A supplier to machine builders wants a strain wave gear reducer unit for robot joints. Its customers bolt the unit between two arm links, add their own servo motor through an adapter plate, and expect the unit to carry the driven link without another bearing. They build the joint in any attitude, in halls with dust and oil mist, and grease must not reach the work. The motor's shaft may run up to 0.1 mm off the unit's centre. It has a shoulder and a threaded end, and its bearings may take axial thrust. The driven link covers the whole output face.

Joints start, stop and reverse all day, so accuracy and life count for more than the lowest price. This is a middle to premium product, but it must suit 3,000 units a year.

| Item | Target or limit |
|---|---|
| Ratio | 100:1 |
| Output torque, rated / repeated peak | 178 / 433 N m |
| Rare emergency stop | 840 N m |
| Tilting moment on the output | 313 N m |
| Input speed, average / peak | 3,500 / 4,800 rpm |
| Motor torque available, continuous / peak | 3 / 7 N m |
| Lost motion | 2 arcmin at most |
| Life at rated torque | 10,000 h |
| Diameter / length | 155 / 70 mm at most |
| Mass | 3.6 kg at most |
| Fixed link | bore 113 H7; ten M6 screws on a 125 mm circle |
| Motor adapter | bore 90 H7; ten M6 screws midway between those of the link |
| Driven link | eight M10 screws on a 55 mm circle, 15 mm of thread; 26 mm pilot |
| Motor shaft | 14 mm, 5 mm key |

The designer's answer:

**What the joint asks of the gear**

1. **Load cases.** The repeated peak of 433 N m sizes the gear. The emergency stop of 840 N m may use reserves that daily work may not. The tilting moment of 313 N m bypasses the teeth and sizes the output bearing. At an assumed efficiency of 0.7 the input needs 178 / (100 × 0.7) = 2.5 N m at rated load and 6.2 N m at the peak. Both lie within the motor's 3 and 7 N m.

2. **Stack.** The ring's teeth sit at the motor end, the thin cup reaches forward, and the output bearing closes the front. The oval wave generator enters from the motor side. The barrel is 112 mm across, so that it passes the link's 113 mm bore. The unit comes to 138 mm across the flange and 62 mm long.

**Teeth that mesh on a moving wave**

3. **Ratio and wave.** The cup has 200 teeth and the ring 202, so each input turn sets the cup back two teeth: 200 / 2 = 100. A 60 × 80 × 13 mm flexible ball bearing fixes the cup's bore at 80 mm. The cam lifts the rim by 0.37 mm at two places. The teeth then mesh 0.35 mm deep there and clear by 0.39 mm on the short axis.

4. **Tooth form.** Double-arc flanks would need special hobs. A 14.5° involute of module 0.4 is simpler to cut. A profile shift of 3.5 puts the cup's roots at 81.8 mm, which leaves a 0.9 mm rim over the bearing. The teeth are only 0.52 mm high. Each ring space is the cup's own tooth shape, lifted by the wave, with 0.012 mm of play. The ring's tips are eased by up to 0.08 mm, so that teeth enter without load. The flexed cup is a cone, so its flanks fall back by 0.13° to either side of a crown 11 mm from the mouth.

5. **Cup.** It is 42CrMo4, forged and tempered to about 40 HRC before cutting, because a 0.5 mm wall would not survive a quench. The diaphragm is weakest where the boss's fillet ends, at 28 mm radius: 433,000 / (2π × 28² × 0.5) = 176 MPa in shear.

6. **Ring in the housing.** A steel ring in an aluminium housing would save mass, but it adds one more centring fit to a chain that has only 0.012 mm of tooth play. The mass limit does not call for it. The teeth are therefore broached straight into a ductile iron housing. Its 86 mm neck lets the broach pass, since the tooth roots lie at 83.9 mm.

**Carrying the link in 15 mm of height**

7. **One crossed roller row.** Two 80 × 100 × 10 mm ball bearings, with about 3 mm for a shoulder and 5 mm for a nut, need 28 mm. That would make the unit about 75 mm long, past its limit. One row of 34 rollers, 6 mm in diameter on an 80 mm circle, needs 15 mm from its seat to the seal. The moment equals 2 × 313 / 0.08 = 7.8 kN of static load, against an estimated rating of 25 kN.

8. **Split outer ring.** The rollers are loaded with the groove open, so the outer ring splits in their plane. Four M4 screws keep the bearing closed as a unit, and sixteen longer ones hold it to the housing. The moment pulls the worst of these with 4 × 313 / (16 × 0.103) = 760 N. Its preload at 4.5 N m is about 5.6 kN.

9. **Races.** All three rings are 100Cr6, with only the races (and the output ring's seal track) induction hardened, so that threads stay soft.

**Holding a thin cup to a thick flange**

10. **Friction first, pins second.** Eight M8 screws, tightened to 37 N m, clamp the boss through a 7 mm ring. Each gives 37 / (0.2 × 0.008) = 23 kN. Together they hold 8 × 23,100 × 0.15 × 0.0195 = 541 N m, above the repeated peak at full preload. In an emergency stop four 4 mm pins take the remaining 299 N m. That is 4.4 kN or 350 MPa of shear each, if they share evenly, against about 900 MPa for hardened pins.

11. **Centring.** The clamp ring's ground spigot centres cup and output ring. The pins have 0.04 mm of room in the cup, so they do not fight it.

**A motor shaft that is never quite central**

12. **Oldham coupling.** A rigid hub would carry a 0.1 mm offset into teeth with 0.012 mm of play, and they would bind. A hub, a loose insert and the cam slide on crossed lugs instead, and the cam can float 0.3 mm each way. The shaft's end screw holds the hub against the shaft's shoulder, and the motor's bearings take the thrust.

**Keeping grease in**

13. **Seals.** A 76 × 91 × 6 mm lip seal, moulded to order, runs on the output ring at only π × 0.076 × 48 / 60 = 0.19 m/s. O-rings close the bearing's split, its seat and the motor face. A groove in the output face takes a 69 × 1.2 mm ring that the driven link brings, which closes the central bore and the inner holes towards the rim. The M10 holes are blind, but lie inside this ring, so the link must also seal under its screw heads.

**How 3,000 a year are made**

- Housing: sand cast, turned and drilled. Spigot, bearing seat and tooth bore are ground in one holding, and that bore guides the broach.
- Bearing rings and output ring: forged, turned, hardened on the races and ground. Reliefs at the groove apexes clear the wheel.
- Cup: forged, turned, drilled, ground, hobbed, tumbled and shot-peened on its teeth. The root fillets have a radius of only 0.12 mm, so the shot is at most half of that, 0.06 mm, across. Peening can swell the thin rim, so cups are matched to ring and cam after it.
- Clamp ring, cam, hub and insert: turned and milled. The clamp ring's spigot, the cam's oval and the insert's flanks are ground.
- Roller spacers: moulded in PA6, since 34 per unit pay for a tool.
- Bought: flexible bearing, rollers, seals, screws, pins, shim washers, circlip and label.
- Running-in: each matched housing, cup and wave generator runs for an hour on a rig, both ways, under a load that rises to 433 N m. The rig has its own output bearing, so no wear gets into the unit's rollers. The set is then washed, and greased afresh as it is assembled. This takes 3,000 h a year; two rigs on one shift give 2 × 230 × 8 = 3,680 h.
- No cables or sensors belong to the unit. The joint's cables pass outside it.

**Order of assembly and service**

1. Set the output ring in the rear ring, with its O-ring. Load rollers and spacers, close with the front ring and four screws, then press in the seal.
2. Press the pins into the output ring. Degrease both faces of the cup's boss and the faces that clamp it. Offer up the cup with the clamp ring in it; the spigot enters before the pins. Tighten the M8 screws.
3. Grease the teeth of cup and housing. Lay the second O-ring in the housing's bearing seat and lower this group into the housing. The round cup clears the ring's tips by 0.04 mm on diameter. Fit the sixteen screws.
4. Grease the wave generator, which was built on its hub for the running-in, and turn it as it slides into the cup.
5. Fit the motor-face O-ring and the label.

For service, the wave generator comes out at the motor side and uncovers the M8 screws. To change the grease, the user takes the unit out of the joint. Once the wave generator and the sixteen screws are out, bearing and cup lift off together, so that the chamber behind the teeth can be cleaned too.

**Check against the brief**

- Ratio: met, 100:1.
- Rated torque: to be tested.
- Repeated peak: not shown, even with a peened cup. Its tooth roots see an estimated 686 MPa amplitude, against about 650 for a tumbled root and 750 for a shot-peened one. That leaves only 750 / 686 = 1.09, or 9% in hand, so a fatigue test before release must confirm it. The cup's screwed joint isn't shown to hold either: its 541 N m rests on degreased faces with a friction of 0.15, and a preload 25% low, as torque tightening can give, leaves 406 N m. Its screws must be tightened by angle instead.
- Emergency stop: missed. The pins hold in shear if they share evenly, but the corners of the teeth would see about 1,000 MPa, which the iron bears only after bedding in. Each matched set is therefore run in under load, then washed and greased afresh. No sum shows that an hour at up to 433 N m beds the corners far enough, so the housing needs harder teeth, or both gears rounder tooth corners, and the stress at 840 N m must be worked out again. Before release samples must then take 840 N m without harm to teeth or pins.
- Tilting moment: met for static load, 7.8 against 25 kN; the rollers' fatigue life under it has to be worked out.
- Speeds: to be tested.
- Motor torque: 2.5 and 6.2 N m if the efficiency reaches 0.7; to be tested.
- Lost motion: the teeth's play gives 0.012 / 41.4 rad = 1.0 arcmin, and the coupling's lugs add about 0.14; wind-up and the wear from running-in to be tested.
- Life: to be tested. The flexible bearing's estimate is 12,000 h with clean grease, but its basic rating life is only 2,600 h. Wear from the teeth ends up in the same grease, so it is changed every 2,000 h, which costs the user four service stops in 10,000 h. The life test must show whether that keeps the grease clean enough. If not, the flexible bearing must be shielded from the wear or rated higher. The buyer has yet to say whether the stops are acceptable.
- Size: met, 138 × 62 mm against 155 × 70 mm.
- Mass: met, about 3.2 against 3.6 kg.
- Shaft offset: met, 0.3 mm of float against 0.1 mm.
- Link, adapter and shaft interfaces: met, with pilots of 113 and 90 mm h7, ten M6 holes for each on 125 mm, eight M10 threads 15 mm deep on 55 mm, bores of 26 and 14 mm H7 and a 5 mm keyway.
- Sealing: to be tested in every attitude, with dust and oil mist. The buyer must first agree to seals under the M10 heads. The input side is open until the adapter is on, and the central bore until the link is on.
- Volume: the processes suit 3,000 a year.
- Price: not costed.

One trade-off and one hazard remain. Cup, ring and cam must be matched as sets to keep the play. The gear can be driven backwards, so a loaded joint needs a brake on its motor. Whether the customers' motors have one is still to be asked of the buyer.

design.py (build123d, millimetres) builds the pieces and their assembly, and ends with product, the parts list, where each made piece names the folder of its shop programs. Its other words: bodies: what moves as one, the first standing still; joins: how the copies of a body hold; joints: a tree, each at 0 in the pose drawn; flexible: thin and springy; couples: gears, screws, belts and cables; order: each copy with the way it comes from, and how far; show: about six seconds of the product at work; stands: false if it is held, hung or bolted down; mounted: what a wall, door or bench holds; hosted: borne by the machine named in part_of; bends: pressed aside as the other moves; part_of: the larger machine; yearly: how many are made in a year; spec: the ratings, loads, sizes and flows of such a product.

FILE: design.py
"""Cup-type strain wave gear unit, size 32, 100 to 1, with a crossed roller output bearing."""

import math

from build123d import *


# ---- The stack, output face up; heights count from the end of the input hub
LENGTH = 62
MOTOR_FACE_Z = 5
SEAT_Z = 39.5  # the bearing sits on the housing
SPLIT_Z = 47.5  # the outer rings meet, in the plane of the rollers
BOSS_Z = 43  # the cup sits on the output ring
MOUTH_Z = 2.5  # open end of the cup
EDGE = 0.5  # chamfer of outer edges and lead-ins
BREAK = 0.3  # chamfer of small edges
ROOT_R = 0.5  # inside corners of hardened pieces
PILOT_PLAY, PILOT_ROOT_R = 0.01, 0.3  # ground spigots in ground bores centre the cup and the bearing on the ring's teeth

# ---- Gearing: two teeth of difference, so 200 / 2 = 100 to 1
CUP_TEETH, RING_TEETH = 200, 202
MODULE, PRESSURE_ANGLE, SHIFT = 0.4, 14.5, 3.5
TOOTH_H, TOOTH_FILLET = 0.52, 0.12  # stub teeth on cup and ring, and the hob's corner
WAVE = 0.37  # the rim rises so far at two places and falls as far between; just under a module, so that the flanks stay close all through the mesh
FLANK_PLAY = 0.012  # room for the grease film; cup, ring and cam are matched as a set
TIP_PLAY = 0.04  # the cup, still round, slides freely through the ring's tips
TIP_RELIEF, TIP_RELIEF_H = 0.08, 0.22  # the ring's tips are eased, so that teeth come and go without load
CROWN_ANGLE, CROWN_AT = 0.13, 11  # the flexed cup is a cone, so its flanks fall back at this angle from a crown so far from the mouth
RATIO = CUP_TEETH / (RING_TEETH - CUP_TEETH)
REFERENCE_R = MODULE * CUP_TEETH / 2
CUP_ROOT_R = REFERENCE_R + MODULE * (SHIFT - 1.25)
CUP_TIP_D = 2 * (CUP_ROOT_R + TOOTH_H)
RING_TIP_D = CUP_TIP_D + TIP_PLAY

# ---- Housing; its flange and pilots are the size 32 unit's standard mounting faces
FLANGE_D, FLANGE_T, FLANGE_EDGE = 138, 12, 0.7
FLANGE_PCD, FLANGE_HOLES, FLANGE_HOLE_D, FLANGE_THREAD = 125, 10, 6.6, 6
PILOT_D, PILOT_H = 113, 5  # h7, centres the unit in the fixed link
BARREL_D = 112
BARREL_H = SEAT_Z - MOTOR_FACE_Z
MOTOR_PILOT_D, MOTOR_PILOT_H = 90, 3  # h7, centres the motor adapter
SPIGOT_D, SPIGOT_H = 90, 3  # centres the bearing
NECK_D = 86  # bore round the cup's closed end
RING_TEETH_W = 13.5
CHAMBER_D, CHAMBER_H, CHAMBER_R = 95, 12.5, 2  # grease chamber behind the teeth
CHAMBER_Z = RING_TEETH_W - MOTOR_PILOT_H
FLANGE_ANGLE = 7.4  # first tapped hole

# ---- Screws round the bearing
RIM_PCD, RIM_THREAD, RIM_HOLE_D = 103, 4, 4.5
MAIN_SCREWS, CLOSING_SCREWS = 16, 4
MAIN_SCREW_L, CLOSING_SCREW_L = 25, 16
MAIN_THREAD_DEPTH, MAIN_DRILL_DEPTH = 10, 12.5
MAIN_ANGLE = -7.3
CLOSING_ANGLE = MAIN_ANGLE - 180 / MAIN_SCREWS

# ---- O-rings (bore, cord) and their grooves (mean diameter, width, depth)
JOINT_RING, JOINT_GROOVE = (92, 1.5), (93.5, 2, 1.15)
MOTOR_RING, MOTOR_GROOVE = (107, 2), (111, 2.7, 1.5)  # stretched 1 %, so that it stays until the adapter is on
OUTPUT_GROOVE = (70.4, 1.8, 0.9)  # the driven link brings a 69 x 1.2 ring, which seals the bore and the inner holes

# ---- Crossed roller bearing
ROLLERS, ROLLER_D, ROLLER_L, ROLLER_PCD = 34, 6, 5.8, 80  # the rollers' size group sets a light preload
VEE = ROLLER_D / math.sqrt(2)  # from the roller circle to the apex of each 90 degree groove
INNER_LAND_D, OUTER_LAND_D = 79, 81
RELIEF_W, RELIEF_DEPTH = 1, 0.3  # room for the grinding wheel at the apexes
RACE_CASE = 1.6  # the races are hardened so deep before grinding, so that the soft core under them bears the static rating
ROLLER_SLANT = ROLLER_D * math.sqrt(0.5) / ROLLER_PCD
ROLLER_ORBIT, ROLLER_SPIN = (1 - ROLLER_SLANT) / 2, (1 - ROLLER_SLANT**2) * ROLLER_PCD / ROLLER_D / 2  # turns for one of the output
SPACER_D, SPACER_H, SPACER_HOLE_D, SPACER_DRAFT = 5, 3.2, 1.5, 1
TRACK_PLAY, SADDLE_PLAY = 1, 0.1  # the whole train leaves 1 of its track free, for the spacers to swell
SPLAY = math.sin(math.pi / ROLLERS)
ROLLER_PITCH = ROLLER_PCD * SPLAY / math.hypot(1, SPLAY)  # between the crossed axes of two neighbours
SPACER_WEB = round(ROLLER_PITCH - ROLLER_D - TRACK_PLAY / ROLLERS, 2)
SPACER_PCD, SPACER_TILT = ROLLER_PCD * math.cos(math.pi / ROLLERS) / (1 + SPLAY**2), math.degrees(math.atan(SPLAY))  # seated square to both rollers
REAR_T = SPLIT_Z - SEAT_Z
RECESS_H = SPIGOT_H + 0.3
FRONT_T = 8.5
RIM_D, RIM_H = 95, 5
SEAL_D, SEAL_OD, SEAL_W, SEAL_SUNK = 76, 91, 6, 0.5  # a size that the seal maker moulds to order
SEAL_NOTCHES, SEAL_NOTCH, SEAL_NOTCH_PCD, SEAL_ANGLE = 12, (2, 4, 0.4), 85.5, 5
SEAL_GRIP = 0.2  # the free seal is so much larger than its seat, and smaller than its track
SEAL_SEAT = FRONT_T + RIM_H - SEAL_SUNK - SEAL_W

# ---- Output ring; its threads and bore are the size 32 unit's standard output face
OUTPUT_T = LENGTH - BOSS_Z
OUTPUT_BORE = 26  # H7
OUTPUT_PCD, OUTPUT_HOLES, OUTPUT_THREAD, OUTPUT_THREAD_DEPTH = 55, 8, 10, 15
OUTPUT_DRILL_DEPTH = 17.5  # blind, so that no grease leaves by the link's screws
CUP_PCD, CUP_SCREWS, CUP_THREAD = 39, 8, 8
CUP_SCREW_L, CUP_HOLE_D = 25, 8.4
PIN_PCD, PINS, PIN_D = 34, 4, 4
PIN_L, PIN_GRIP = 10, 0.01  # m6 pins in H7 holes
CUP_PIN_HOLE_D = 4.05  # the pins clock the cup and take a shock's torque, but leave the centring to the spigot
PIN_SEAT, PIN_VENT_D = 7.5, 3.8  # the pins are shut in between this step and the clamp ring
SKIRT_D, SKIRT_H = 68, 1.2  # the race reaches past the cup's seat
RACE_Z = SPLIT_Z - BOSS_Z
TRACK_Z = 10.5  # the seal's track begins
OUTPUT_ANGLE = 6 * 360 / CUP_TEETH  # whole teeth, so that a tooth faces a space on the long axis of the cam
CUP_SCREW_ANGLE = 180 / CUP_SCREWS

# ---- Flexspline and clamp ring
CUP_BORE, CUP_WALL, CUP_CORNER = 80, 0.5, 2
CUP_L = BOSS_Z - MOUTH_Z
CROWN_Z = CROWN_AT - CUP_L  # in the cup
CUP_TEETH_W, CUP_RUN_OUT, CUP_LEAD = 15, 2, 0.2
BOSS_D, BOSS_T, BOSS_R = 52, 3, 2
CLAMP_T, CLAMP_R = 7, 1.5
CLAMP_BORE, CLAMP_SPIGOT_H = 20, 6.5
CLAMP_Z = BOSS_Z - BOSS_T

# ---- Wave generator: flexible bearing 60 x 80 x 13 on an oval cam, driven through an Oldham coupling
WAVE_BEARING_BORE, WAVE_BEARING_W, RACE_T = 60, 13, 2.1
CAM_D = WAVE_BEARING_BORE + 0.04  # press fit; it takes up the bearing's C4 clearance
BALLS, BALL_D = 23, 7.144
BALL_PCD = (WAVE_BEARING_BORE + CUP_BORE) / 2
SEPARATOR_T, SEPARATOR_H, SEPARATOR_Z, POCKET_PLAY = 3, 7.5, 0.8, 0.1
SHOULDER_D, SHOULDER_T = 63, 4
UNDERCUT_D, UNDERCUT_W = 58.8, 1  # room for the grinding wheel at the shoulder
CAM_RECESS_D, CAM_WEB_T, CAM_BORE = 48, 6, 25.6  # the bore lets the cam float 0.3 each way
SLOT_L, SLOT_R, SLOT_LEAD = 46, 3, 0.7  # the lead-in clears the round roots of the insert's lugs
LUG_W, LUG_H, LUG_PLAY = 8, 3, 0.04
INSERT_D, INSERT_BORE, INSERT_T, INSERT_SLOT_H = 40, 31, 6.5, 3.6
HUB_D, HUB_L, HUB_NOSE, HUB_FLANGE_T, HUB_SHANK_D, HUB_LUG_R = 26, 22, 2, 3, 25, 3.5
SHAFT_D, KEY_W, KEY_ACROSS = 14, 5, 16.3  # H7 bore and DIN 6885 keyway for the motor's shaft, whose end screw holds the hub against the thrust
WASHERS, WASHER_OD, WASHER_T = 2, 35, 0.5  # DIN 988; they set the cam's end float to 0.1
CLIP_GROOVE_D, CLIP_GROOVE_W, CLIP_T = 23.9, 1.3, 1.2  # DIN 471
INSERT_Z = HUB_NOSE + HUB_FLANGE_T
WEB_Z = INSERT_Z + INSERT_T - MOUTH_Z  # in the cam
WASHER_Z = INSERT_Z + INSERT_T + CAM_WEB_T
CLIP_Z = WASHER_Z + WASHERS * WASHER_T

# ---- Label
LABEL_Z, LABEL_H, LABEL_T, LABEL_ANGLE, LABEL_SPAN = 25, 13.5, 0.1, -123, 65

PITCH = {4: 0.7, 6: 1, 8: 1.25, 10: 1.5}  # metric coarse threads
MOUTH = 0.3  # countersink at the mouth of a hole, a side
UNDER_HEAD = {4: 4.8, 8: 9.4}  # countersinks that clear the fillet under an ISO 4762 head
DRILL_POINT = 140
UP = (Align.CENTER, Align.CENTER, Align.MIN)
DOWN = (Align.CENTER, Align.CENTER, Align.MAX)


def polar(r, angle):
    return r * math.cos(math.radians(angle)), r * math.sin(math.radians(angle))


def section(*corners):
    """Half section of a turned piece, from corners (diameter, z), or (diameter, z, chamfer), or (diameter, z, -radius)."""
    with BuildSketch(Plane.XZ) as sketch:
        Polygon(*[(d / 2, z) for d, z, *_ in corners], align=None)
        for d, z, *edge in corners:
            if edge:
                corner = sketch.vertices().sort_by_distance((d / 2, z, 0))[0]
                chamfer(corner, edge[0]) if edge[0] > 0 else fillet(corner, -edge[0])
    return sketch.sketch


def underside(z):
    return Plane((0, 0, z), x_dir=(1, 0, 0), z_dir=(0, 0, -1))


def face_groove(groove, z):
    """Section of an O-ring groove in the face at z; it reaches its depth to both sides."""
    d, width, depth = groove
    return section((d - width, z - depth), (d + width, z - depth), (d + width, z + depth), (d - width, z + depth))


def flank_lean(r):
    """The pressure angle of the cup's involute at the radius r, in radians."""
    return math.acos(REFERENCE_R * math.cos(math.radians(PRESSURE_ANGLE)) / r)


def half_tooth(r):
    """Half the thickness of the cup's tooth at the radius r, at its crown."""
    hob, lean = math.radians(PRESSURE_ANGLE), flank_lean(r)
    return r * ((math.pi / 2 + 2 * SHIFT * math.tan(hob)) / CUP_TEETH + math.tan(hob) - hob - math.tan(lean) + lean)


def cup_flank(z):
    """Five points (radius, angle) of the cup's flank at the height z: the root's fillet, then the involute."""
    lean = flank_lean(CUP_ROOT_R)
    foot, top = CUP_ROOT_R + TOOTH_FILLET * (1 - math.sin(lean)), CUP_ROOT_R + 1.1 * TOOTH_H
    fillet_points = [(CUP_ROOT_R + TOOTH_FILLET * (1 - math.cos(a)), half_tooth(foot) + TOOTH_FILLET * (math.cos(lean) - math.sin(a)))
                     for a in (0, math.pi / 4 - lean / 2)]
    crown = abs(z - CROWN_Z) * math.tan(math.radians(CROWN_ANGLE)) / REFERENCE_R
    return [(r, math.degrees(half / r - crown)) for r, half in fillet_points + [(r, half_tooth(r)) for r in (foot, (foot + top) / 2, top)]]


def ring_flank(parts=2):
    """Points (radius, angle) of the side of a space in the ring: the cup's own tooth as the cam lifts it, with play and eased tips."""
    eased = [(TIP_RELIEF_H * k / parts, TIP_RELIEF * (1 - k / parts) ** 2) for k in range(parts)]
    working = [(TIP_RELIEF_H + (TOOTH_H - TIP_RELIEF_H) * k / parts, 0) for k in range(parts + 1)]
    levels = [(RING_TIP_D / 2 + h, relief) for h, relief in eased + working]
    return [(r, math.degrees((half_tooth(r - WAVE) + FLANK_PLAY / 2 + relief) / r)) for r, relief in levels]


def toothed(teeth, side):
    """A disc with so many teeth of that flank."""
    rise, fall = [polar(r, -a) for r, a in side], [polar(r, a) for r, a in side[::-1]]
    with BuildLine() as tooth:
        for arc in (rise[:3], rise[2:], fall[:3], fall[2:]):
            ThreePointArc(*arc)
        Line(rise[-1], fall[0])
        Line(fall[-1], polar(side[0][0], 360 / teeth - side[0][1]))
    return Face(Wire([edge.rotate(Axis.Z, 360 * k / teeth) for k in range(teeth) for edge in tooth.edges()]))


def oval(d):
    """A smooth oval as long as a circle of diameter d: its tangent at the angle a lies d / 2 + WAVE cos 2a from the axis."""
    points = [Vector(d / 2 + WAVE * math.cos(2 * math.radians(a)), -2 * WAVE * math.sin(2 * math.radians(a))).rotate(Axis.Z, a) for a in range(0, 360, 5)]
    return Wire([Edge.make_spline(points, periodic=True)])


def ball_centres():
    path = oval(BALL_PCD)
    return [path.position_at(k / BALLS) + (0, 0, WAVE_BEARING_W / 2) for k in range(BALLS)]


def make_housing():
    """Flanged housing with the circular spline cut into it. Origin: the motor face."""
    top, step = BARREL_H + SPIGOT_H, FLANGE_T + PILOT_H
    spigot = SPIGOT_D - PILOT_PLAY
    with BuildPart() as housing:
        revolve(section(
            (RING_TIP_D, -MOTOR_PILOT_H, BREAK), (MOTOR_PILOT_D, -MOTOR_PILOT_H, EDGE), (MOTOR_PILOT_D, 0), (FLANGE_D, 0, FLANGE_EDGE),
            (FLANGE_D, FLANGE_T, FLANGE_EDGE), (PILOT_D, FLANGE_T), (PILOT_D, step - EDGE), (BARREL_D, step), (BARREL_D, BARREL_H, BREAK),
            (spigot, BARREL_H, -PILOT_ROOT_R), (spigot, top, BREAK), (NECK_D, top, EDGE), (NECK_D, CHAMBER_Z + CHAMBER_H),
            (CHAMBER_D, CHAMBER_Z + CHAMBER_H, -CHAMBER_R), (CHAMBER_D, CHAMBER_Z, -CHAMBER_R), (RING_TIP_D, CHAMBER_Z, BREAK)), Axis.Z)
        revolve(face_groove(JOINT_GROOVE, BARREL_H), Axis.Z, mode=Mode.SUBTRACT)
        revolve(face_groove(MOTOR_GROOVE, 0), Axis.Z, mode=Mode.SUBTRACT)
        for face in (Plane.XY.offset(FLANGE_T), underside(0)):
            first = FLANGE_ANGLE * face.z_dir.Z
            for d, start in ((FLANGE_THREAD, first), (FLANGE_HOLE_D, first + 180 / FLANGE_HOLES)):
                with Locations(face), PolarLocations(FLANGE_PCD / 2, FLANGE_HOLES, start):
                    CounterSinkHole(d / 2, d / 2 + MOUTH, FLANGE_T / 2, 90)
        core = RIM_THREAD - PITCH[RIM_THREAD]
        with Locations((0, 0, BARREL_H)), PolarLocations(RIM_PCD / 2, MAIN_SCREWS, MAIN_ANGLE):
            CounterSinkHole(RIM_THREAD / 2, RIM_THREAD / 2 + MOUTH, MAIN_THREAD_DEPTH, 90)
            Hole(core / 2, MAIN_DRILL_DEPTH)
        extrude(Pos(0, 0, -MOTOR_PILOT_H) * toothed(RING_TEETH, ring_flank()), RING_TEETH_W, (0, 0, 1), mode=Mode.SUBTRACT)
    return housing.part


def outer_race(z, way):
    """One flank of the outer groove, from the bore to the split at z, with its half of the relief; way: the side that the ring lies on."""
    apex = ROLLER_PCD + 2 * VEE
    return [(OUTER_LAND_D, z + way * (apex - OUTER_LAND_D) / 2), (apex - RELIEF_W, z + way * RELIEF_W / 2),
            (apex + 2 * RELIEF_DEPTH, z + way * RELIEF_W / 2), (apex + 2 * RELIEF_DEPTH, z)]


def make_rear_ring():
    """Lower half of the bearing's outer ring. Origin: its seat on the housing."""
    with BuildPart() as ring:
        revolve(section(
            (BARREL_D, REAR_T, BREAK), (BARREL_D, 0, BREAK), (SPIGOT_D, 0, EDGE), (SPIGOT_D, RECESS_H, -ROOT_R), (OUTER_LAND_D, RECESS_H, BREAK),
            *outer_race(REAR_T, -1)), Axis.Z)
        revolve(face_groove(JOINT_GROOVE, REAR_T), Axis.Z, mode=Mode.SUBTRACT)
        with Locations((0, 0, REAR_T)):
            with PolarLocations(RIM_PCD / 2, MAIN_SCREWS, MAIN_ANGLE):
                Hole(RIM_HOLE_D / 2)
            with PolarLocations(RIM_PCD / 2, CLOSING_SCREWS, CLOSING_ANGLE):
                CounterSinkHole(RIM_THREAD / 2, RIM_THREAD / 2 + MOUTH, counter_sink_angle=90)
    return ring.part


def make_front_ring():
    """Upper half of the bearing's outer ring, with the rim that holds the seal. Origin: the split."""
    top = FRONT_T + RIM_H
    with BuildPart() as ring:
        revolve(section(
            (BARREL_D, 0, BREAK), (BARREL_D, FRONT_T, EDGE), (RIM_D, FRONT_T, -ROOT_R), (RIM_D, top, BREAK), (SEAL_OD, top, BREAK), (SEAL_OD, SEAL_SEAT, -ROOT_R),
            (OUTER_LAND_D, SEAL_SEAT, BREAK), *outer_race(0, 1)), Axis.Z)
        for count, first in ((MAIN_SCREWS, MAIN_ANGLE), (CLOSING_SCREWS, CLOSING_ANGLE)):
            with Locations((0, 0, FRONT_T)), PolarLocations(RIM_PCD / 2, count, first):
                CounterSinkHole(RIM_HOLE_D / 2, UNDER_HEAD[RIM_THREAD] / 2, counter_sink_angle=90)
    return ring.part


def make_output_ring():
    """Inner ring of the bearing and output flange in one. Origin: the cup's seat."""
    apex = ROLLER_PCD - 2 * VEE
    half = (INNER_LAND_D - apex) / 2
    with BuildPart() as ring:
        revolve(section(
            (OUTPUT_BORE, 0, EDGE), (SKIRT_D - 2 * SKIRT_H, 0), (SKIRT_D, -SKIRT_H), (INNER_LAND_D, -SKIRT_H, BREAK),
            (INNER_LAND_D, RACE_Z - half), (apex + RELIEF_W, RACE_Z - RELIEF_W / 2), (apex - 2 * RELIEF_DEPTH, RACE_Z - RELIEF_W / 2),
            (apex - 2 * RELIEF_DEPTH, RACE_Z + RELIEF_W / 2), (apex + RELIEF_W, RACE_Z + RELIEF_W / 2), (INNER_LAND_D, RACE_Z + half),
            (INNER_LAND_D, TRACK_Z, EDGE), (SEAL_D, TRACK_Z), (SEAL_D, OUTPUT_T, BREAK), (OUTPUT_BORE, OUTPUT_T, EDGE)), Axis.Z)
        revolve(face_groove(OUTPUT_GROOVE, OUTPUT_T), Axis.Z, mode=Mode.SUBTRACT)
        with Locations((0, 0, OUTPUT_T)):
            with PolarLocations(OUTPUT_PCD / 2, OUTPUT_HOLES):
                CounterSinkHole(OUTPUT_THREAD / 2, OUTPUT_THREAD / 2 + MOUTH, OUTPUT_THREAD_DEPTH, 90)
                Hole((OUTPUT_THREAD - PITCH[OUTPUT_THREAD]) / 2, OUTPUT_DRILL_DEPTH)
            with PolarLocations(CUP_PCD / 2, CUP_SCREWS, CUP_SCREW_ANGLE):
                CounterSinkHole(CUP_THREAD / 2, CUP_THREAD / 2 + MOUTH, counter_sink_angle=90)
        with Locations(underside(0)):
            with PolarLocations(CUP_PCD / 2, CUP_SCREWS, CUP_SCREW_ANGLE):
                CounterSinkHole(CUP_THREAD / 2, CUP_THREAD / 2 + MOUTH, OUTPUT_T / 2, 90)
            with PolarLocations(PIN_PCD / 2, PINS):
                Hole(PIN_VENT_D / 2)
                CounterSinkHole(PIN_D / 2, PIN_D / 2 + MOUTH, PIN_SEAT, 90)
    return ring.part


def make_flexspline():
    """The toothed cup, round as it is made; the wave generator springs its rim oval and into mesh. Origin: the boss's face."""
    outside = CUP_BORE + 2 * CUP_WALL
    band, floor = CUP_TEETH_W - CUP_L, CUP_WALL - BOSS_T
    with BuildPart() as cup:
        revolve(section(
            (OUTPUT_BORE, -BOSS_T, EDGE), (CUP_BORE, -BOSS_T, -CUP_CORNER), (CUP_BORE, -CUP_L, CUP_LEAD),
            (CUP_TIP_D, -CUP_L, BREAK), (CUP_TIP_D, band),
            (outside, band + CUP_RUN_OUT), (outside, floor, -CUP_CORNER - CUP_WALL), (BOSS_D, floor, -BOSS_R), (BOSS_D, 0, BREAK),
            (OUTPUT_BORE, 0, BREAK)), Axis.Z)
        with PolarLocations(CUP_PCD / 2, CUP_SCREWS, CUP_SCREW_ANGLE):
            Hole(CUP_HOLE_D / 2)
        with PolarLocations(PIN_PCD / 2, PINS):
            CounterSinkHole(CUP_PIN_HOLE_D / 2, CUP_PIN_HOLE_D / 2 + MOUTH, BOSS_T, 90)
        with BuildPart(mode=Mode.SUBTRACT):
            with Locations((0, 0, -CUP_L)):
                Cylinder(CUP_TIP_D / 2 + 1, CUP_TEETH_W + CUP_RUN_OUT, align=UP)
            loft([Pos(0, 0, z) * toothed(CUP_TEETH, cup_flank(z)) for z in (-CUP_L, CROWN_Z, band + CUP_RUN_OUT)], ruled=True, mode=Mode.SUBTRACT)
    return cup.part


def make_clamp_ring():
    """Spreads the screws' load on the cup's boss, and centres the cup in the output ring. Origin: its clamping face."""
    spigot = OUTPUT_BORE - PILOT_PLAY
    with BuildPart() as ring:
        revolve(section(
            (CLAMP_BORE, -CLAMP_T, EDGE), (BOSS_D + 2 * CLAMP_R, -CLAMP_T, EDGE), (BOSS_D + 2 * CLAMP_R, 0, -CLAMP_R), (spigot, 0, -PILOT_ROOT_R),
            (spigot, CLAMP_SPIGOT_H, EDGE), (CLAMP_BORE, CLAMP_SPIGOT_H, EDGE)), Axis.Z)
        with PolarLocations(CUP_PCD / 2, CUP_SCREWS, CUP_SCREW_ANGLE):
            CounterSinkHole(CUP_HOLE_D / 2, CUP_HOLE_D / 2 + MOUTH, CLAMP_T, 90)
        with Locations(underside(-CLAMP_T)), PolarLocations(CUP_PCD / 2, CUP_SCREWS, CUP_SCREW_ANGLE):
            CounterSinkHole(CUP_HOLE_D / 2, UNDER_HEAD[CUP_THREAD] / 2, CLAMP_T / 2, 90)
    return ring.part


def make_roller_spacer():
    """Keeps two crossed rollers apart; the hole holds grease. Origin: its middle, with the roller track along z."""
    saddle = (ROLLER_D + SADDLE_PLAY) / 2
    reach = saddle + SPACER_WEB / 2
    with BuildPart() as spacer:
        with BuildSketch():
            Circle(SPACER_D / 2)
        extrude(amount=SPACER_H / 2, both=True, taper=SPACER_DRAFT)
        with Locations((0, 0, reach)):
            Cylinder(saddle, 2 * SPACER_D, rotation=(0, 90, 0), mode=Mode.SUBTRACT)
        with Locations((0, 0, -reach)):
            Cylinder(saddle, 2 * SPACER_D, rotation=(90, 0, 0), mode=Mode.SUBTRACT)
        Hole(SPACER_HOLE_D / 2)
    return spacer.part


def make_cam():
    """The oval plug of the wave generator, with two slots for the insert's lugs. Origin: its motor side."""
    top = WAVE_BEARING_W + SHOULDER_T
    with BuildPart() as cam:
        extrude(Face(oval(CAM_D)), WAVE_BEARING_W - UNDERCUT_W, (0, 0, 1))
        chamfer(cam.edges().group_by(Axis.Z)[0], EDGE)
        Cylinder(UNDERCUT_D / 2, WAVE_BEARING_W, align=UP)
        with Locations((0, 0, WAVE_BEARING_W)):
            Cylinder(SHOULDER_D / 2, SHOULDER_T, align=UP)
        chamfer(cam.edges().group_by(Axis.Z)[-1], EDGE)
        revolve(section(
            (0, 0), (CAM_RECESS_D + 2 * EDGE, 0), (CAM_RECESS_D, EDGE), (CAM_RECESS_D, WEB_Z), (CAM_BORE, WEB_Z, BREAK),
            (CAM_BORE, WEB_Z + CAM_WEB_T, BREAK), (CAM_RECESS_D, WEB_Z + CAM_WEB_T), (CAM_RECESS_D, top - EDGE), (CAM_RECESS_D + 2 * EDGE, top),
            (0, top)), Axis.Z, mode=Mode.SUBTRACT)
        with BuildSketch(Plane.XY.offset(WEB_Z)):
            RectangleRounded(LUG_W, SLOT_L, SLOT_R)
        extrude(amount=CAM_WEB_T, mode=Mode.SUBTRACT)
        with BuildSketch(Plane.XY.offset(WEB_Z)):
            RectangleRounded(LUG_W + 2 * SLOT_LEAD, SLOT_L + 2 * SLOT_LEAD, SLOT_R + SLOT_LEAD)
        extrude(amount=SLOT_LEAD, taper=45, mode=Mode.SUBTRACT)
    return cam.part


def make_coupling_insert():
    """Middle ring of the Oldham coupling: slots along x below, lugs along y above. Origin: its lower face."""
    top = INSERT_T + LUG_H
    with BuildPart() as insert:
        revolve(section((INSERT_BORE, 0, BREAK), (INSERT_D, 0, BREAK), (INSERT_D, top, BREAK), (INSERT_BORE, top, BREAK)), Axis.Z)
        with BuildSketch(Plane.YZ):
            RectangleRounded(LUG_W, 2 * INSERT_SLOT_H, ROOT_R)
        extrude(amount=INSERT_D, both=True, mode=Mode.SUBTRACT)
        with BuildSketch(Plane.XZ):
            with Locations((0, top)), GridLocations(INSERT_D + LUG_W - LUG_PLAY, 0, 2, 1):
                RectangleRounded(INSERT_D, 2 * LUG_H, ROOT_R)
        extrude(amount=INSERT_D, both=True, mode=Mode.SUBTRACT)
    return insert.part


def make_input_hub():
    """Keyed hub for the motor's shaft, with the two lugs that drive the insert. Origin: its motor end."""
    lugs = INSERT_Z + LUG_H
    with BuildPart() as hub:
        revolve(section(
            (SHAFT_D, 0, EDGE), (HUB_D, 0, EDGE), (HUB_D, HUB_NOSE), (INSERT_D, HUB_NOSE, BREAK), (INSERT_D, lugs, BREAK), (HUB_SHANK_D, lugs),
            (HUB_SHANK_D, CLIP_Z), (CLIP_GROOVE_D, CLIP_Z), (CLIP_GROOVE_D, CLIP_Z + CLIP_GROOVE_W), (HUB_SHANK_D, CLIP_Z + CLIP_GROOVE_W),
            (HUB_SHANK_D, HUB_L, EDGE), (SHAFT_D, HUB_L, EDGE)), Axis.Z)
        with BuildSketch(Plane.XY.offset(INSERT_Z)) as beside:
            Circle(INSERT_D)
            Circle(HUB_D / 2, mode=Mode.SUBTRACT)
            Rectangle(3 * INSERT_D, LUG_W - LUG_PLAY, mode=Mode.SUBTRACT)
            fillet(beside.vertices().sort_by_distance((0, 0, 0))[:4], HUB_LUG_R)
        extrude(amount=LUG_H, mode=Mode.SUBTRACT)
        Box(KEY_ACROSS - SHAFT_D / 2, KEY_W, HUB_L, align=(Align.MIN, Align.CENTER, Align.MIN), mode=Mode.SUBTRACT)
    return hub.part


# ---- Bought parts


def make_wave_race(d, way):
    """A race of the flexible bearing, oval as it sits on the cam; d: its seat; way: 1 if the balls run outside it, -1 if inside."""
    seat, land = d / 2 + WAVE, d / 2 + WAVE + way * RACE_T
    with BuildSketch(Plane.XZ) as profile:
        Polygon((seat, 0), (land, 0), (land, WAVE_BEARING_W), (seat, WAVE_BEARING_W), align=None)
        chamfer(profile.vertices().group_by(Axis.X)[min(way, 0)], BREAK)
        with Locations((BALL_PCD / 2 + WAVE + way * 0.02 * BALL_D, WAVE_BEARING_W / 2)):
            Circle(0.52 * BALL_D, mode=Mode.SUBTRACT)
    with BuildPart() as race:
        sweep(profile.sketch, oval(d), is_frenet=True)
    return race.part


def make_ball():
    with BuildPart() as ball:
        Sphere(BALL_D / 2)
    return ball.part


def make_ball_separator():
    """Crown whose prongs snap over the balls."""
    with BuildPart() as crown:
        with BuildSketch(Plane.XY.offset(SEPARATOR_Z)):
            add(Face(oval(BALL_PCD + SEPARATOR_T), [oval(BALL_PCD - SEPARATOR_T)]))
        extrude(amount=SEPARATOR_H, dir=(0, 0, 1))
        with Locations(*[Plane(c, z_dir=(c.X, c.Y, 0)) for c in ball_centres()]):
            Cylinder((BALL_D + POCKET_PLAY) / 2, 2 * SEPARATOR_T, mode=Mode.SUBTRACT)
    return crown.part


def make_roller():
    with BuildPart() as roller:
        Cylinder(ROLLER_D / 2, ROLLER_L)
        chamfer(roller.edges().filter_by(GeomType.CIRCLE), BREAK)
    return roller.part


def make_lip_seal():
    """Rubber-covered seal with a sprung lip and a dust lip. Origin: its open side, which faces the rollers."""
    lip, h, w = SEAL_D - SEAL_GRIP, SEAL_OD - SEAL_D + 2 * SEAL_GRIP, SEAL_W
    shape = [(0.94, 0), (1, 0.1), (1, 0.92), (0.94, 1), (0.3, 1), (0.26, 0.88), (0.14, 0.88), (0, 0.96), (0, 0.9), (0.16, 0.7), (0, 0.28),
             (0.16, 0.08), (0.3, 0.08), (0.3, 0.5), (0.36, 0.72), (0.76, 0.72), (0.78, 0)]
    with BuildPart() as seal:
        revolve(section(*[(lip + a * h, b * w) for a, b in shape]), Axis.Z)
        with Locations((0, 0, 0.32 * w)):
            Torus((lip + 0.33 * h) / 2, 0.11 * w)  # garter spring
        with Locations((0, 0, w)), PolarLocations(SEAL_NOTCH_PCD / 2, SEAL_NOTCHES):
            Box(*SEAL_NOTCH, align=DOWN, mode=Mode.SUBTRACT)
    return seal.part


def make_o_ring(bore, cord):
    with BuildPart() as ring:
        Torus((bore + cord) / 2, cord / 2)
    return ring.part


def make_cap_screw(d, length):
    """ISO 4762."""
    head, key = {4: (7, 3), 8: (13, 6)}[d]
    with BuildPart() as screw:
        revolve(section((0, -length), (d, -length, 0.6 * PITCH[d]), (d, 0, -0.05 * d), (head, 0, 0.04 * d), (head, d, -0.12 * d), (0, d)), Axis.Z)
        with BuildSketch(Plane.XY.offset(d)):
            RegularPolygon(key / 2, 6, major_radius=False)
        extrude(amount=-0.55 * d, mode=Mode.SUBTRACT)
        with Locations((0, 0, 0.45 * d)):
            Cone(0, 0.48 * key, 0.25 * key, align=DOWN, mode=Mode.SUBTRACT)
        with Locations((0, 0, d)):
            Cone(0.4 * key, 0.6 * key, 0.15 * key, align=DOWN, mode=Mode.SUBTRACT)  # the socket's countersunk mouth
    return screw.part


def make_dowel_pin():
    with BuildPart() as pin:
        Cylinder((PIN_D + PIN_GRIP) / 2, PIN_L, align=UP)
        chamfer(pin.edges().filter_by(GeomType.CIRCLE), BREAK)
    return pin.part


def make_thrust_washer():
    with BuildPart() as washer:
        Cylinder(WASHER_OD / 2, WASHER_T, align=UP)
        Hole(HUB_SHANK_D / 2 + 0.03)
    return washer.part


def make_circlip():
    """DIN 471, 25 x 1.2, as it sits in its groove."""
    inner, back, ear_h, ear_w, gap, eye = CLIP_GROOVE_D / 2, 3, 4.4, 4, 4.2, 2
    across = (gap + ear_w) / 2
    with BuildPart() as clip:
        with BuildSketch():
            with Locations((0, 0.2 * back)):
                Circle(inner + 0.8 * back)
            with Locations((-across, -0.6 * inner), (across, -0.6 * inner)):
                Rectangle(ear_w, inner + ear_h, align=(Align.CENTER, Align.MAX))
            Circle(inner + ear_h, mode=Mode.INTERSECT)
            Circle(inner, mode=Mode.SUBTRACT)
            Rectangle(gap, inner + 2 * ear_h, align=(Align.CENTER, Align.MAX), mode=Mode.SUBTRACT)
            down = math.sqrt((inner + ear_h - eye) ** 2 - across**2)
            with Locations((-across, -down), (across, -down)):
                Circle(eye / 2, mode=Mode.SUBTRACT)
        extrude(amount=CLIP_T)
    return clip.part


def make_label():
    with BuildPart() as label:
        revolve(section((BARREL_D, 0), (BARREL_D + 2 * LABEL_T, 0), (BARREL_D + 2 * LABEL_T, LABEL_H), (BARREL_D, LABEL_H)), Axis.Z, LABEL_SPAN)
    return label.part


def around(pcd, count, first, z):
    return [Rot(0, 0, first + 360 * k / count) * Pos(pcd / 2, 0, z) for k in range(count)]

if __name__ == "__main__":
    main_screw, closing_screw = make_cap_screw(RIM_THREAD, MAIN_SCREW_L), make_cap_screw(RIM_THREAD, CLOSING_SCREW_L)
    cup_screw, pin, joint_ring = make_cap_screw(CUP_THREAD, CUP_SCREW_L), make_dowel_pin(), make_o_ring(*JOINT_RING)
    roller, spacer, ball, washer = make_roller(), make_roller_spacer(), make_ball(), make_thrust_washer()
    turned, ledge = Rot(0, 0, OUTPUT_ANGLE), SPLIT_Z + FRONT_T
    assembly = Compound(children=[
        Location((0, 0, MOTOR_FACE_Z)) * make_housing(),  # Housing-1
        Location((0, 0, SEAT_Z)) * make_rear_ring(),  # Rear outer ring-1
        Location((0, 0, SPLIT_Z)) * make_front_ring(),  # Front outer ring-1
        Location((0, 0, SPLIT_Z + SEAL_SEAT), (0, 0, SEAL_ANGLE)) * make_lip_seal(),  # Lip seal-1
        *[Location((0, 0, z - JOINT_GROOVE[2] / 2)) * joint_ring for z in (SPLIT_Z, SEAT_Z)],  # Joint O-ring
        Location((0, 0, MOTOR_FACE_Z + MOTOR_GROOVE[2] - MOTOR_RING[1] / 2)) * make_o_ring(*MOTOR_RING),  # Motor face O-ring-1
        *[place * main_screw for place in around(RIM_PCD, MAIN_SCREWS, MAIN_ANGLE, ledge)],  # Main screw
        *[place * closing_screw for place in around(RIM_PCD, CLOSING_SCREWS, CLOSING_ANGLE, ledge)],  # Closing screw
        Location((0, 0, LABEL_Z), (0, 0, LABEL_ANGLE)) * make_label(),  # Label-1
        *[place * Rot(0, 45 + 90 * (k % 2), 0) * roller for k, place in enumerate(around(ROLLER_PCD, ROLLERS, 0, SPLIT_Z))],  # Roller
        *[place * Rot((-1) ** k * SPACER_TILT, 45 + 90 * (k % 2), 0) * Rot(-90, 0, 0) * spacer for k, place in enumerate(around(SPACER_PCD, ROLLERS, 180 / ROLLERS, SPLIT_Z))],  # Roller spacer
        turned * Location((0, 0, BOSS_Z)) * make_output_ring(),  # Output ring-1
        turned * Location((0, 0, BOSS_Z)) * make_flexspline(),  # Flexspline-1
        turned * Location((0, 0, CLAMP_Z)) * make_clamp_ring(),  # Clamp ring-1
        *[turned * place * Rot(180, 0, 0) * cup_screw for place in around(CUP_PCD, CUP_SCREWS, CUP_SCREW_ANGLE, CLAMP_Z - CLAMP_T)],  # Cup screw
        *[turned * place * pin for place in around(PIN_PCD, PINS, 0, BOSS_Z + PIN_SEAT - PIN_L)],  # Dowel pin
        Location((0, 0, 0)) * make_input_hub(),  # Input hub-1
        Location((0, 0, INSERT_Z)) * make_coupling_insert(),  # Coupling insert-1
        Location((0, 0, MOUTH_Z)) * make_cam(),  # Cam-1
        *[Location((0, 0, WASHER_Z + k * WASHER_T)) * washer for k in range(WASHERS)],  # Thrust washer
        Location((0, 0, CLIP_Z)) * make_circlip(),  # Circlip-1
        Location((0, 0, MOUTH_Z)) * make_wave_race(WAVE_BEARING_BORE, 1),  # Wave bearing inner race-1
        Location((0, 0, MOUTH_Z)) * make_wave_race(CUP_BORE, -1),  # Wave bearing outer race-1
        Location((0, 0, MOUTH_Z)) * make_ball_separator(),  # Wave bearing separator-1
        *[Location(centre + (0, 0, MOUTH_Z)) * ball for centre in ball_centres()],  # Wave bearing ball
    ])


def copies(name, count):
    return [f"{name}-{k + 1}" for k in range(count)]


def loading(name, k, angle, aside=0):
    """The step that slides a roller or spacer down the open side of the groove."""
    out = [*polar(10, angle), 10]
    return {"put": [f"{name}-{k + 1}"], "path": [[*polar(aside, angle + 90), 0], out] if aside else [out]}


ABOVE, BELOW = [0, 0, 1], [0, 0, -1]
ROLLING = {"friction": True, "planet": True}
RATED_TORQUE, PEAK_TORQUE, TILTING_MOMENT, EFFICIENCY = 178, 433, 313, 0.7  # N m at the output
WAVE_BEARING = "flexible ball bearing 60 x 80 x 13 for strain wave gears, 23 balls, C4"
WAVE_BEARING_PARTS = ["Wave bearing inner race-1", "Wave bearing outer race-1", "Wave bearing separator-1", *copies("Wave bearing ball", BALLS)]

product = {
    "name": "Strain wave gear reducer unit, size 32, 100 to 1",
    "yearly": 3000,
    "part_of": "robot joint with a servo motor",
    "stands": False,
    "mounted": ["Housing-1"],
    "pieces": {  # all screws are class 12.9; the grease on teeth, bearings and cup wall is left out
        "Housing": {"folder": "housing", "material": "ductile iron", "finish": "blackened steel"},  # pearlitic EN-GJS-700-2 of 240 to 300 HB, blackened
        "Rear outer ring": {"folder": "rear_ring", "material": "bearing steel 100Cr6", "finish": "bright steel"},
        "Front outer ring": {"folder": "front_ring", "material": "bearing steel 100Cr6", "finish": "bright steel"},
        "Output ring": {"folder": "output_ring", "material": "bearing steel 100Cr6", "finish": "bright steel"},
        "Flexspline": {"folder": "flexspline", "material": "alloy steel 42CrMo4", "finish": "bright steel", "flexible": True},
        "Clamp ring": {"folder": "clamp_ring", "material": "steel C45", "finish": "bright steel"},
        "Roller spacer": {"folder": "roller_spacer", "material": "PA6", "finish": "white plastic"},
        "Cam": {"folder": "cam", "material": "alloy steel 42CrMo4", "finish": "bright steel"},
        "Coupling insert": {"folder": "coupling_insert", "material": "steel C45", "finish": "bright steel"},
        "Input hub": {"folder": "input_hub", "material": "alloy steel 42CrMo4", "finish": "bright steel"},
        "Wave bearing inner race": {"bought": WAVE_BEARING, "material": "bearing steel", "finish": "bright steel", "grams": 37},
        "Wave bearing outer race": {"bought": WAVE_BEARING, "material": "bearing steel", "finish": "bright steel", "grams": 47},
        "Wave bearing separator": {"bought": WAVE_BEARING, "material": "PA6-GF30", "finish": "#b98a3c plastic", "grams": 4},
        "Wave bearing ball": {"bought": WAVE_BEARING, "material": "bearing steel", "finish": "chrome", "grams": 1.5},
        "Roller": {"bought": "cylindrical bearing roller 6 x 5.8, grade G2", "material": "bearing steel, 62 HRC", "finish": "bright steel", "grams": 1.3},
        "Lip seal": {"bought": "rotary shaft seal 76 x 91 x 6 with dust lip, nbr", "material": "rubber", "finish": "black rubber", "grams": 22},
        "Joint O-ring": {"bought": "ORING {}x{}".format(*JOINT_RING)},
        "Motor face O-ring": {"bought": "ORING {}x{}".format(*MOTOR_RING)},
        "Main screw": {"bought": f"ISO4762 M{RIM_THREAD}x{MAIN_SCREW_L}", "finish": "blackened steel"},
        "Closing screw": {"bought": f"ISO4762 M{RIM_THREAD}x{CLOSING_SCREW_L}", "finish": "blackened steel"},
        "Cup screw": {"bought": f"ISO4762 M{CUP_THREAD}x{CUP_SCREW_L}", "finish": "blackened steel"},
        "Dowel pin": {"bought": "hardened dowel pin 4 m6 x 10, steel, ISO 8734", "material": "hardened steel, 60 HRC", "finish": "ground steel", "grams": 0.99},
        "Thrust washer": {"bought": "shim ring 25 x 35 x 0.5, steel, DIN 988", "material": "steel strip, cold rolled", "finish": "steel", "grams": 1.85},
        "Circlip": {"bought": "shaft circlip DIN 471 25 x 1.2, groove 23.9 x 1.3", "material": "spring steel", "finish": "blackened spring steel", "grams": 1.84, "flexible": True},
        "Label": {"bought": "self-adhesive polyester label 64 x 13.5", "material": "PET", "finish": "#1d1b17 plastic", "grams": 0.1},
    },
    "bodies": {
        "housing": ["Housing-1"],
        "output": ["Output ring-1", "Flexspline-1", "Clamp ring-1", *copies("Cup screw", CUP_SCREWS), *copies("Dowel pin", PINS)],
        "roller set": copies("Roller spacer", ROLLERS),
        **{f"roller {k + 1}": [f"Roller-{k + 1}"] for k in range(ROLLERS)},
        "wave generator": ["Input hub-1", "Coupling insert-1", "Cam-1", *copies("Thrust washer", WASHERS), "Circlip-1", *WAVE_BEARING_PARTS],
    },
    "joins": [
        ["Lip seal-1", "Front outer ring-1", "press"],
        ["Motor face O-ring-1", "Housing-1", "press"],
        ["Label-1", "Housing-1", "glue"],
        ["Wave bearing inner race-1", "Cam-1", "press"],  # the thrust of driving bears on the shoulder, that of braking on the fit
        *[[pin, "Output ring-1", "press"] for pin in copies("Dowel pin", PINS)],
    ],
    # Sold without a motor: the servo's shaft carries the hub. Both main axes turn without end; 4800 rpm at the input give 48 at the output.
    "joints": [
        {"name": "input", "type": "hinge", "on": "housing", "moves": "wave generator", "at": [0, 0, MOUTH_Z + WAVE_BEARING_W / 2], "axis": ABOVE, "hosted": True},
        {"name": "output", "type": "hinge", "on": "housing", "moves": "output", "at": [0, 0, SPLIT_Z], "axis": ABOVE},
        {"name": "rollers", "type": "hinge", "on": "housing", "moves": "roller set", "at": [0, 0, SPLIT_Z], "axis": ABOVE},
        *[{"name": f"roller {k + 1}", "type": "hinge", "on": "roller set", "moves": f"roller {k + 1}", "at": [*polar(ROLLER_PCD / 2, 360 * k / ROLLERS), SPLIT_Z],
           "axis": [*polar(1, 360 * k / ROLLERS), (-1) ** k]} for k in range(ROLLERS)],
    ],
    "couples": [
        {"follows": "output", "drive": "input", "ratio": -1 / RATIO, "between": ["Flexspline-1", "Wave bearing outer race-1"]},
        {"follows": "rollers", "drive": "output", "ratio": ROLLER_ORBIT, "between": ["Roller-1", "Output ring-1"], **ROLLING},
        *[{"follows": f"roller {k + 1}", "drive": "output", "ratio": (-1) ** (k + 1) * ROLLER_SPIN, "between": [f"Roller-{k + 1}", "Output ring-1"], **ROLLING}
          for k in range(ROLLERS)],
    ],
    "bends": [["Flexspline-1", "Wave bearing outer race-1"]],
    "order": [
        {"put": ["Housing-1"]},
        {"put": ["Joint O-ring-2"], "from": ABOVE, "travel": 10},
        {"group": "cup", "steps": [{"put": ["Flexspline-1"]}, {"put": ["Clamp ring-1"], "from": BELOW, "travel": 50}]},
        {"group": "output side", "steps": [
            {"put": ["Rear outer ring-1"]},
            {"put": ["Joint O-ring-1"], "from": ABOVE, "travel": 10},
            {"put": ["Output ring-1"], "from": ABOVE, "travel": 20},
            *[loading("Roller", k, 360 * k / ROLLERS) for k in range(1, ROLLERS, 2)],
            *[loading("Roller spacer", k, 360 * (k + 0.5) / ROLLERS, 2 if k % 2 else -2) for k in range(ROLLERS)],
            *[loading("Roller", k, 360 * k / ROLLERS) for k in range(0, ROLLERS, 2)],
            {"put": ["Front outer ring-1"], "from": ABOVE, "travel": 25},
            {"put": copies("Closing screw", CLOSING_SCREWS), "from": ABOVE, "travel": 25},  # the rollers centre the front ring; 4.5 N m, with thread locker
            {"put": ["Lip seal-1"], "from": ABOVE, "travel": 15},  # greased, over a tapered sleeve
            {"put": copies("Dowel pin", PINS), "from": BELOW, "travel": 15},
            {"put": ["@cup"], "from": BELOW, "travel": 15},  # the clamp ring's spigot enters its bore before the pins meet the cup
            {"put": copies("Cup screw", CUP_SCREWS), "from": BELOW, "travel": 60},  # 37 N m, with a thread locker that also seals
        ]},
        {"put": ["@output side"], "from": ABOVE, "travel": 45},  # the round cup clears the ring's tips, and the housing's spigot centres the bearing
        {"put": copies("Main screw", MAIN_SCREWS), "from": ABOVE, "travel": 35},  # 4.5 N m, with thread locker
        {"group": "wave generator", "steps": [
            {"put": ["Cam-1"]},
            {"put": WAVE_BEARING_PARTS, "from": BELOW, "travel": 20},
            {"put": ["Coupling insert-1"], "from": BELOW, "travel": 20},
            {"put": ["Input hub-1"], "from": BELOW, "travel": 25},
            *[{"put": [washer], "from": ABOVE, "travel": 10} for washer in copies("Thrust washer", WASHERS)],
            {"put": ["Circlip-1"], "from": ABOVE, "travel": 10},
        ]},
        {"put": ["@wave generator"], "from": BELOW, "travel": 30},  # greased and turned as it goes in; the cup's mouth springs oval round it
        {"put": ["Motor face O-ring-1"], "from": BELOW, "travel": 10},
        {"put": ["Label-1"], "from": [0, -1, 0], "travel": 20},
    ],
    "show": [{"move": {"input": 180 * RATIO}, "seconds": 4, "steady": True}, {"move": {"input": 90 * RATIO}, "seconds": 2}],
    "spec": {
        "size": [FLANGE_D, FLANGE_D, LENGTH],
        "grams": 3200,
        "mates": [["Housing-1", f"PCD {FLANGE_PCD}"], ["Output ring-1", f"PCD {OUTPUT_PCD}"], ["Output ring-1", f"M{OUTPUT_THREAD}"]],
        "loads": [
            {"joint": "output", "newton_metres": PEAK_TORQUE},
            # the tilting moment, as one force on the bolt circle
            {"on": "Output ring-1", "newtons": round(2000 * TILTING_MOMENT / OUTPUT_PCD), "way": BELOW, "at": [OUTPUT_PCD / 2, 0, LENGTH]},
        ],
        "work": [{"drive": "input", "by": "motor", "out": "output", "travel": 360 / RATIO, "newtons": 1000 * RATED_TORQUE,
                  "rated": round(1000 * RATED_TORQUE / RATIO / EFFICIENCY)}],
    },
}
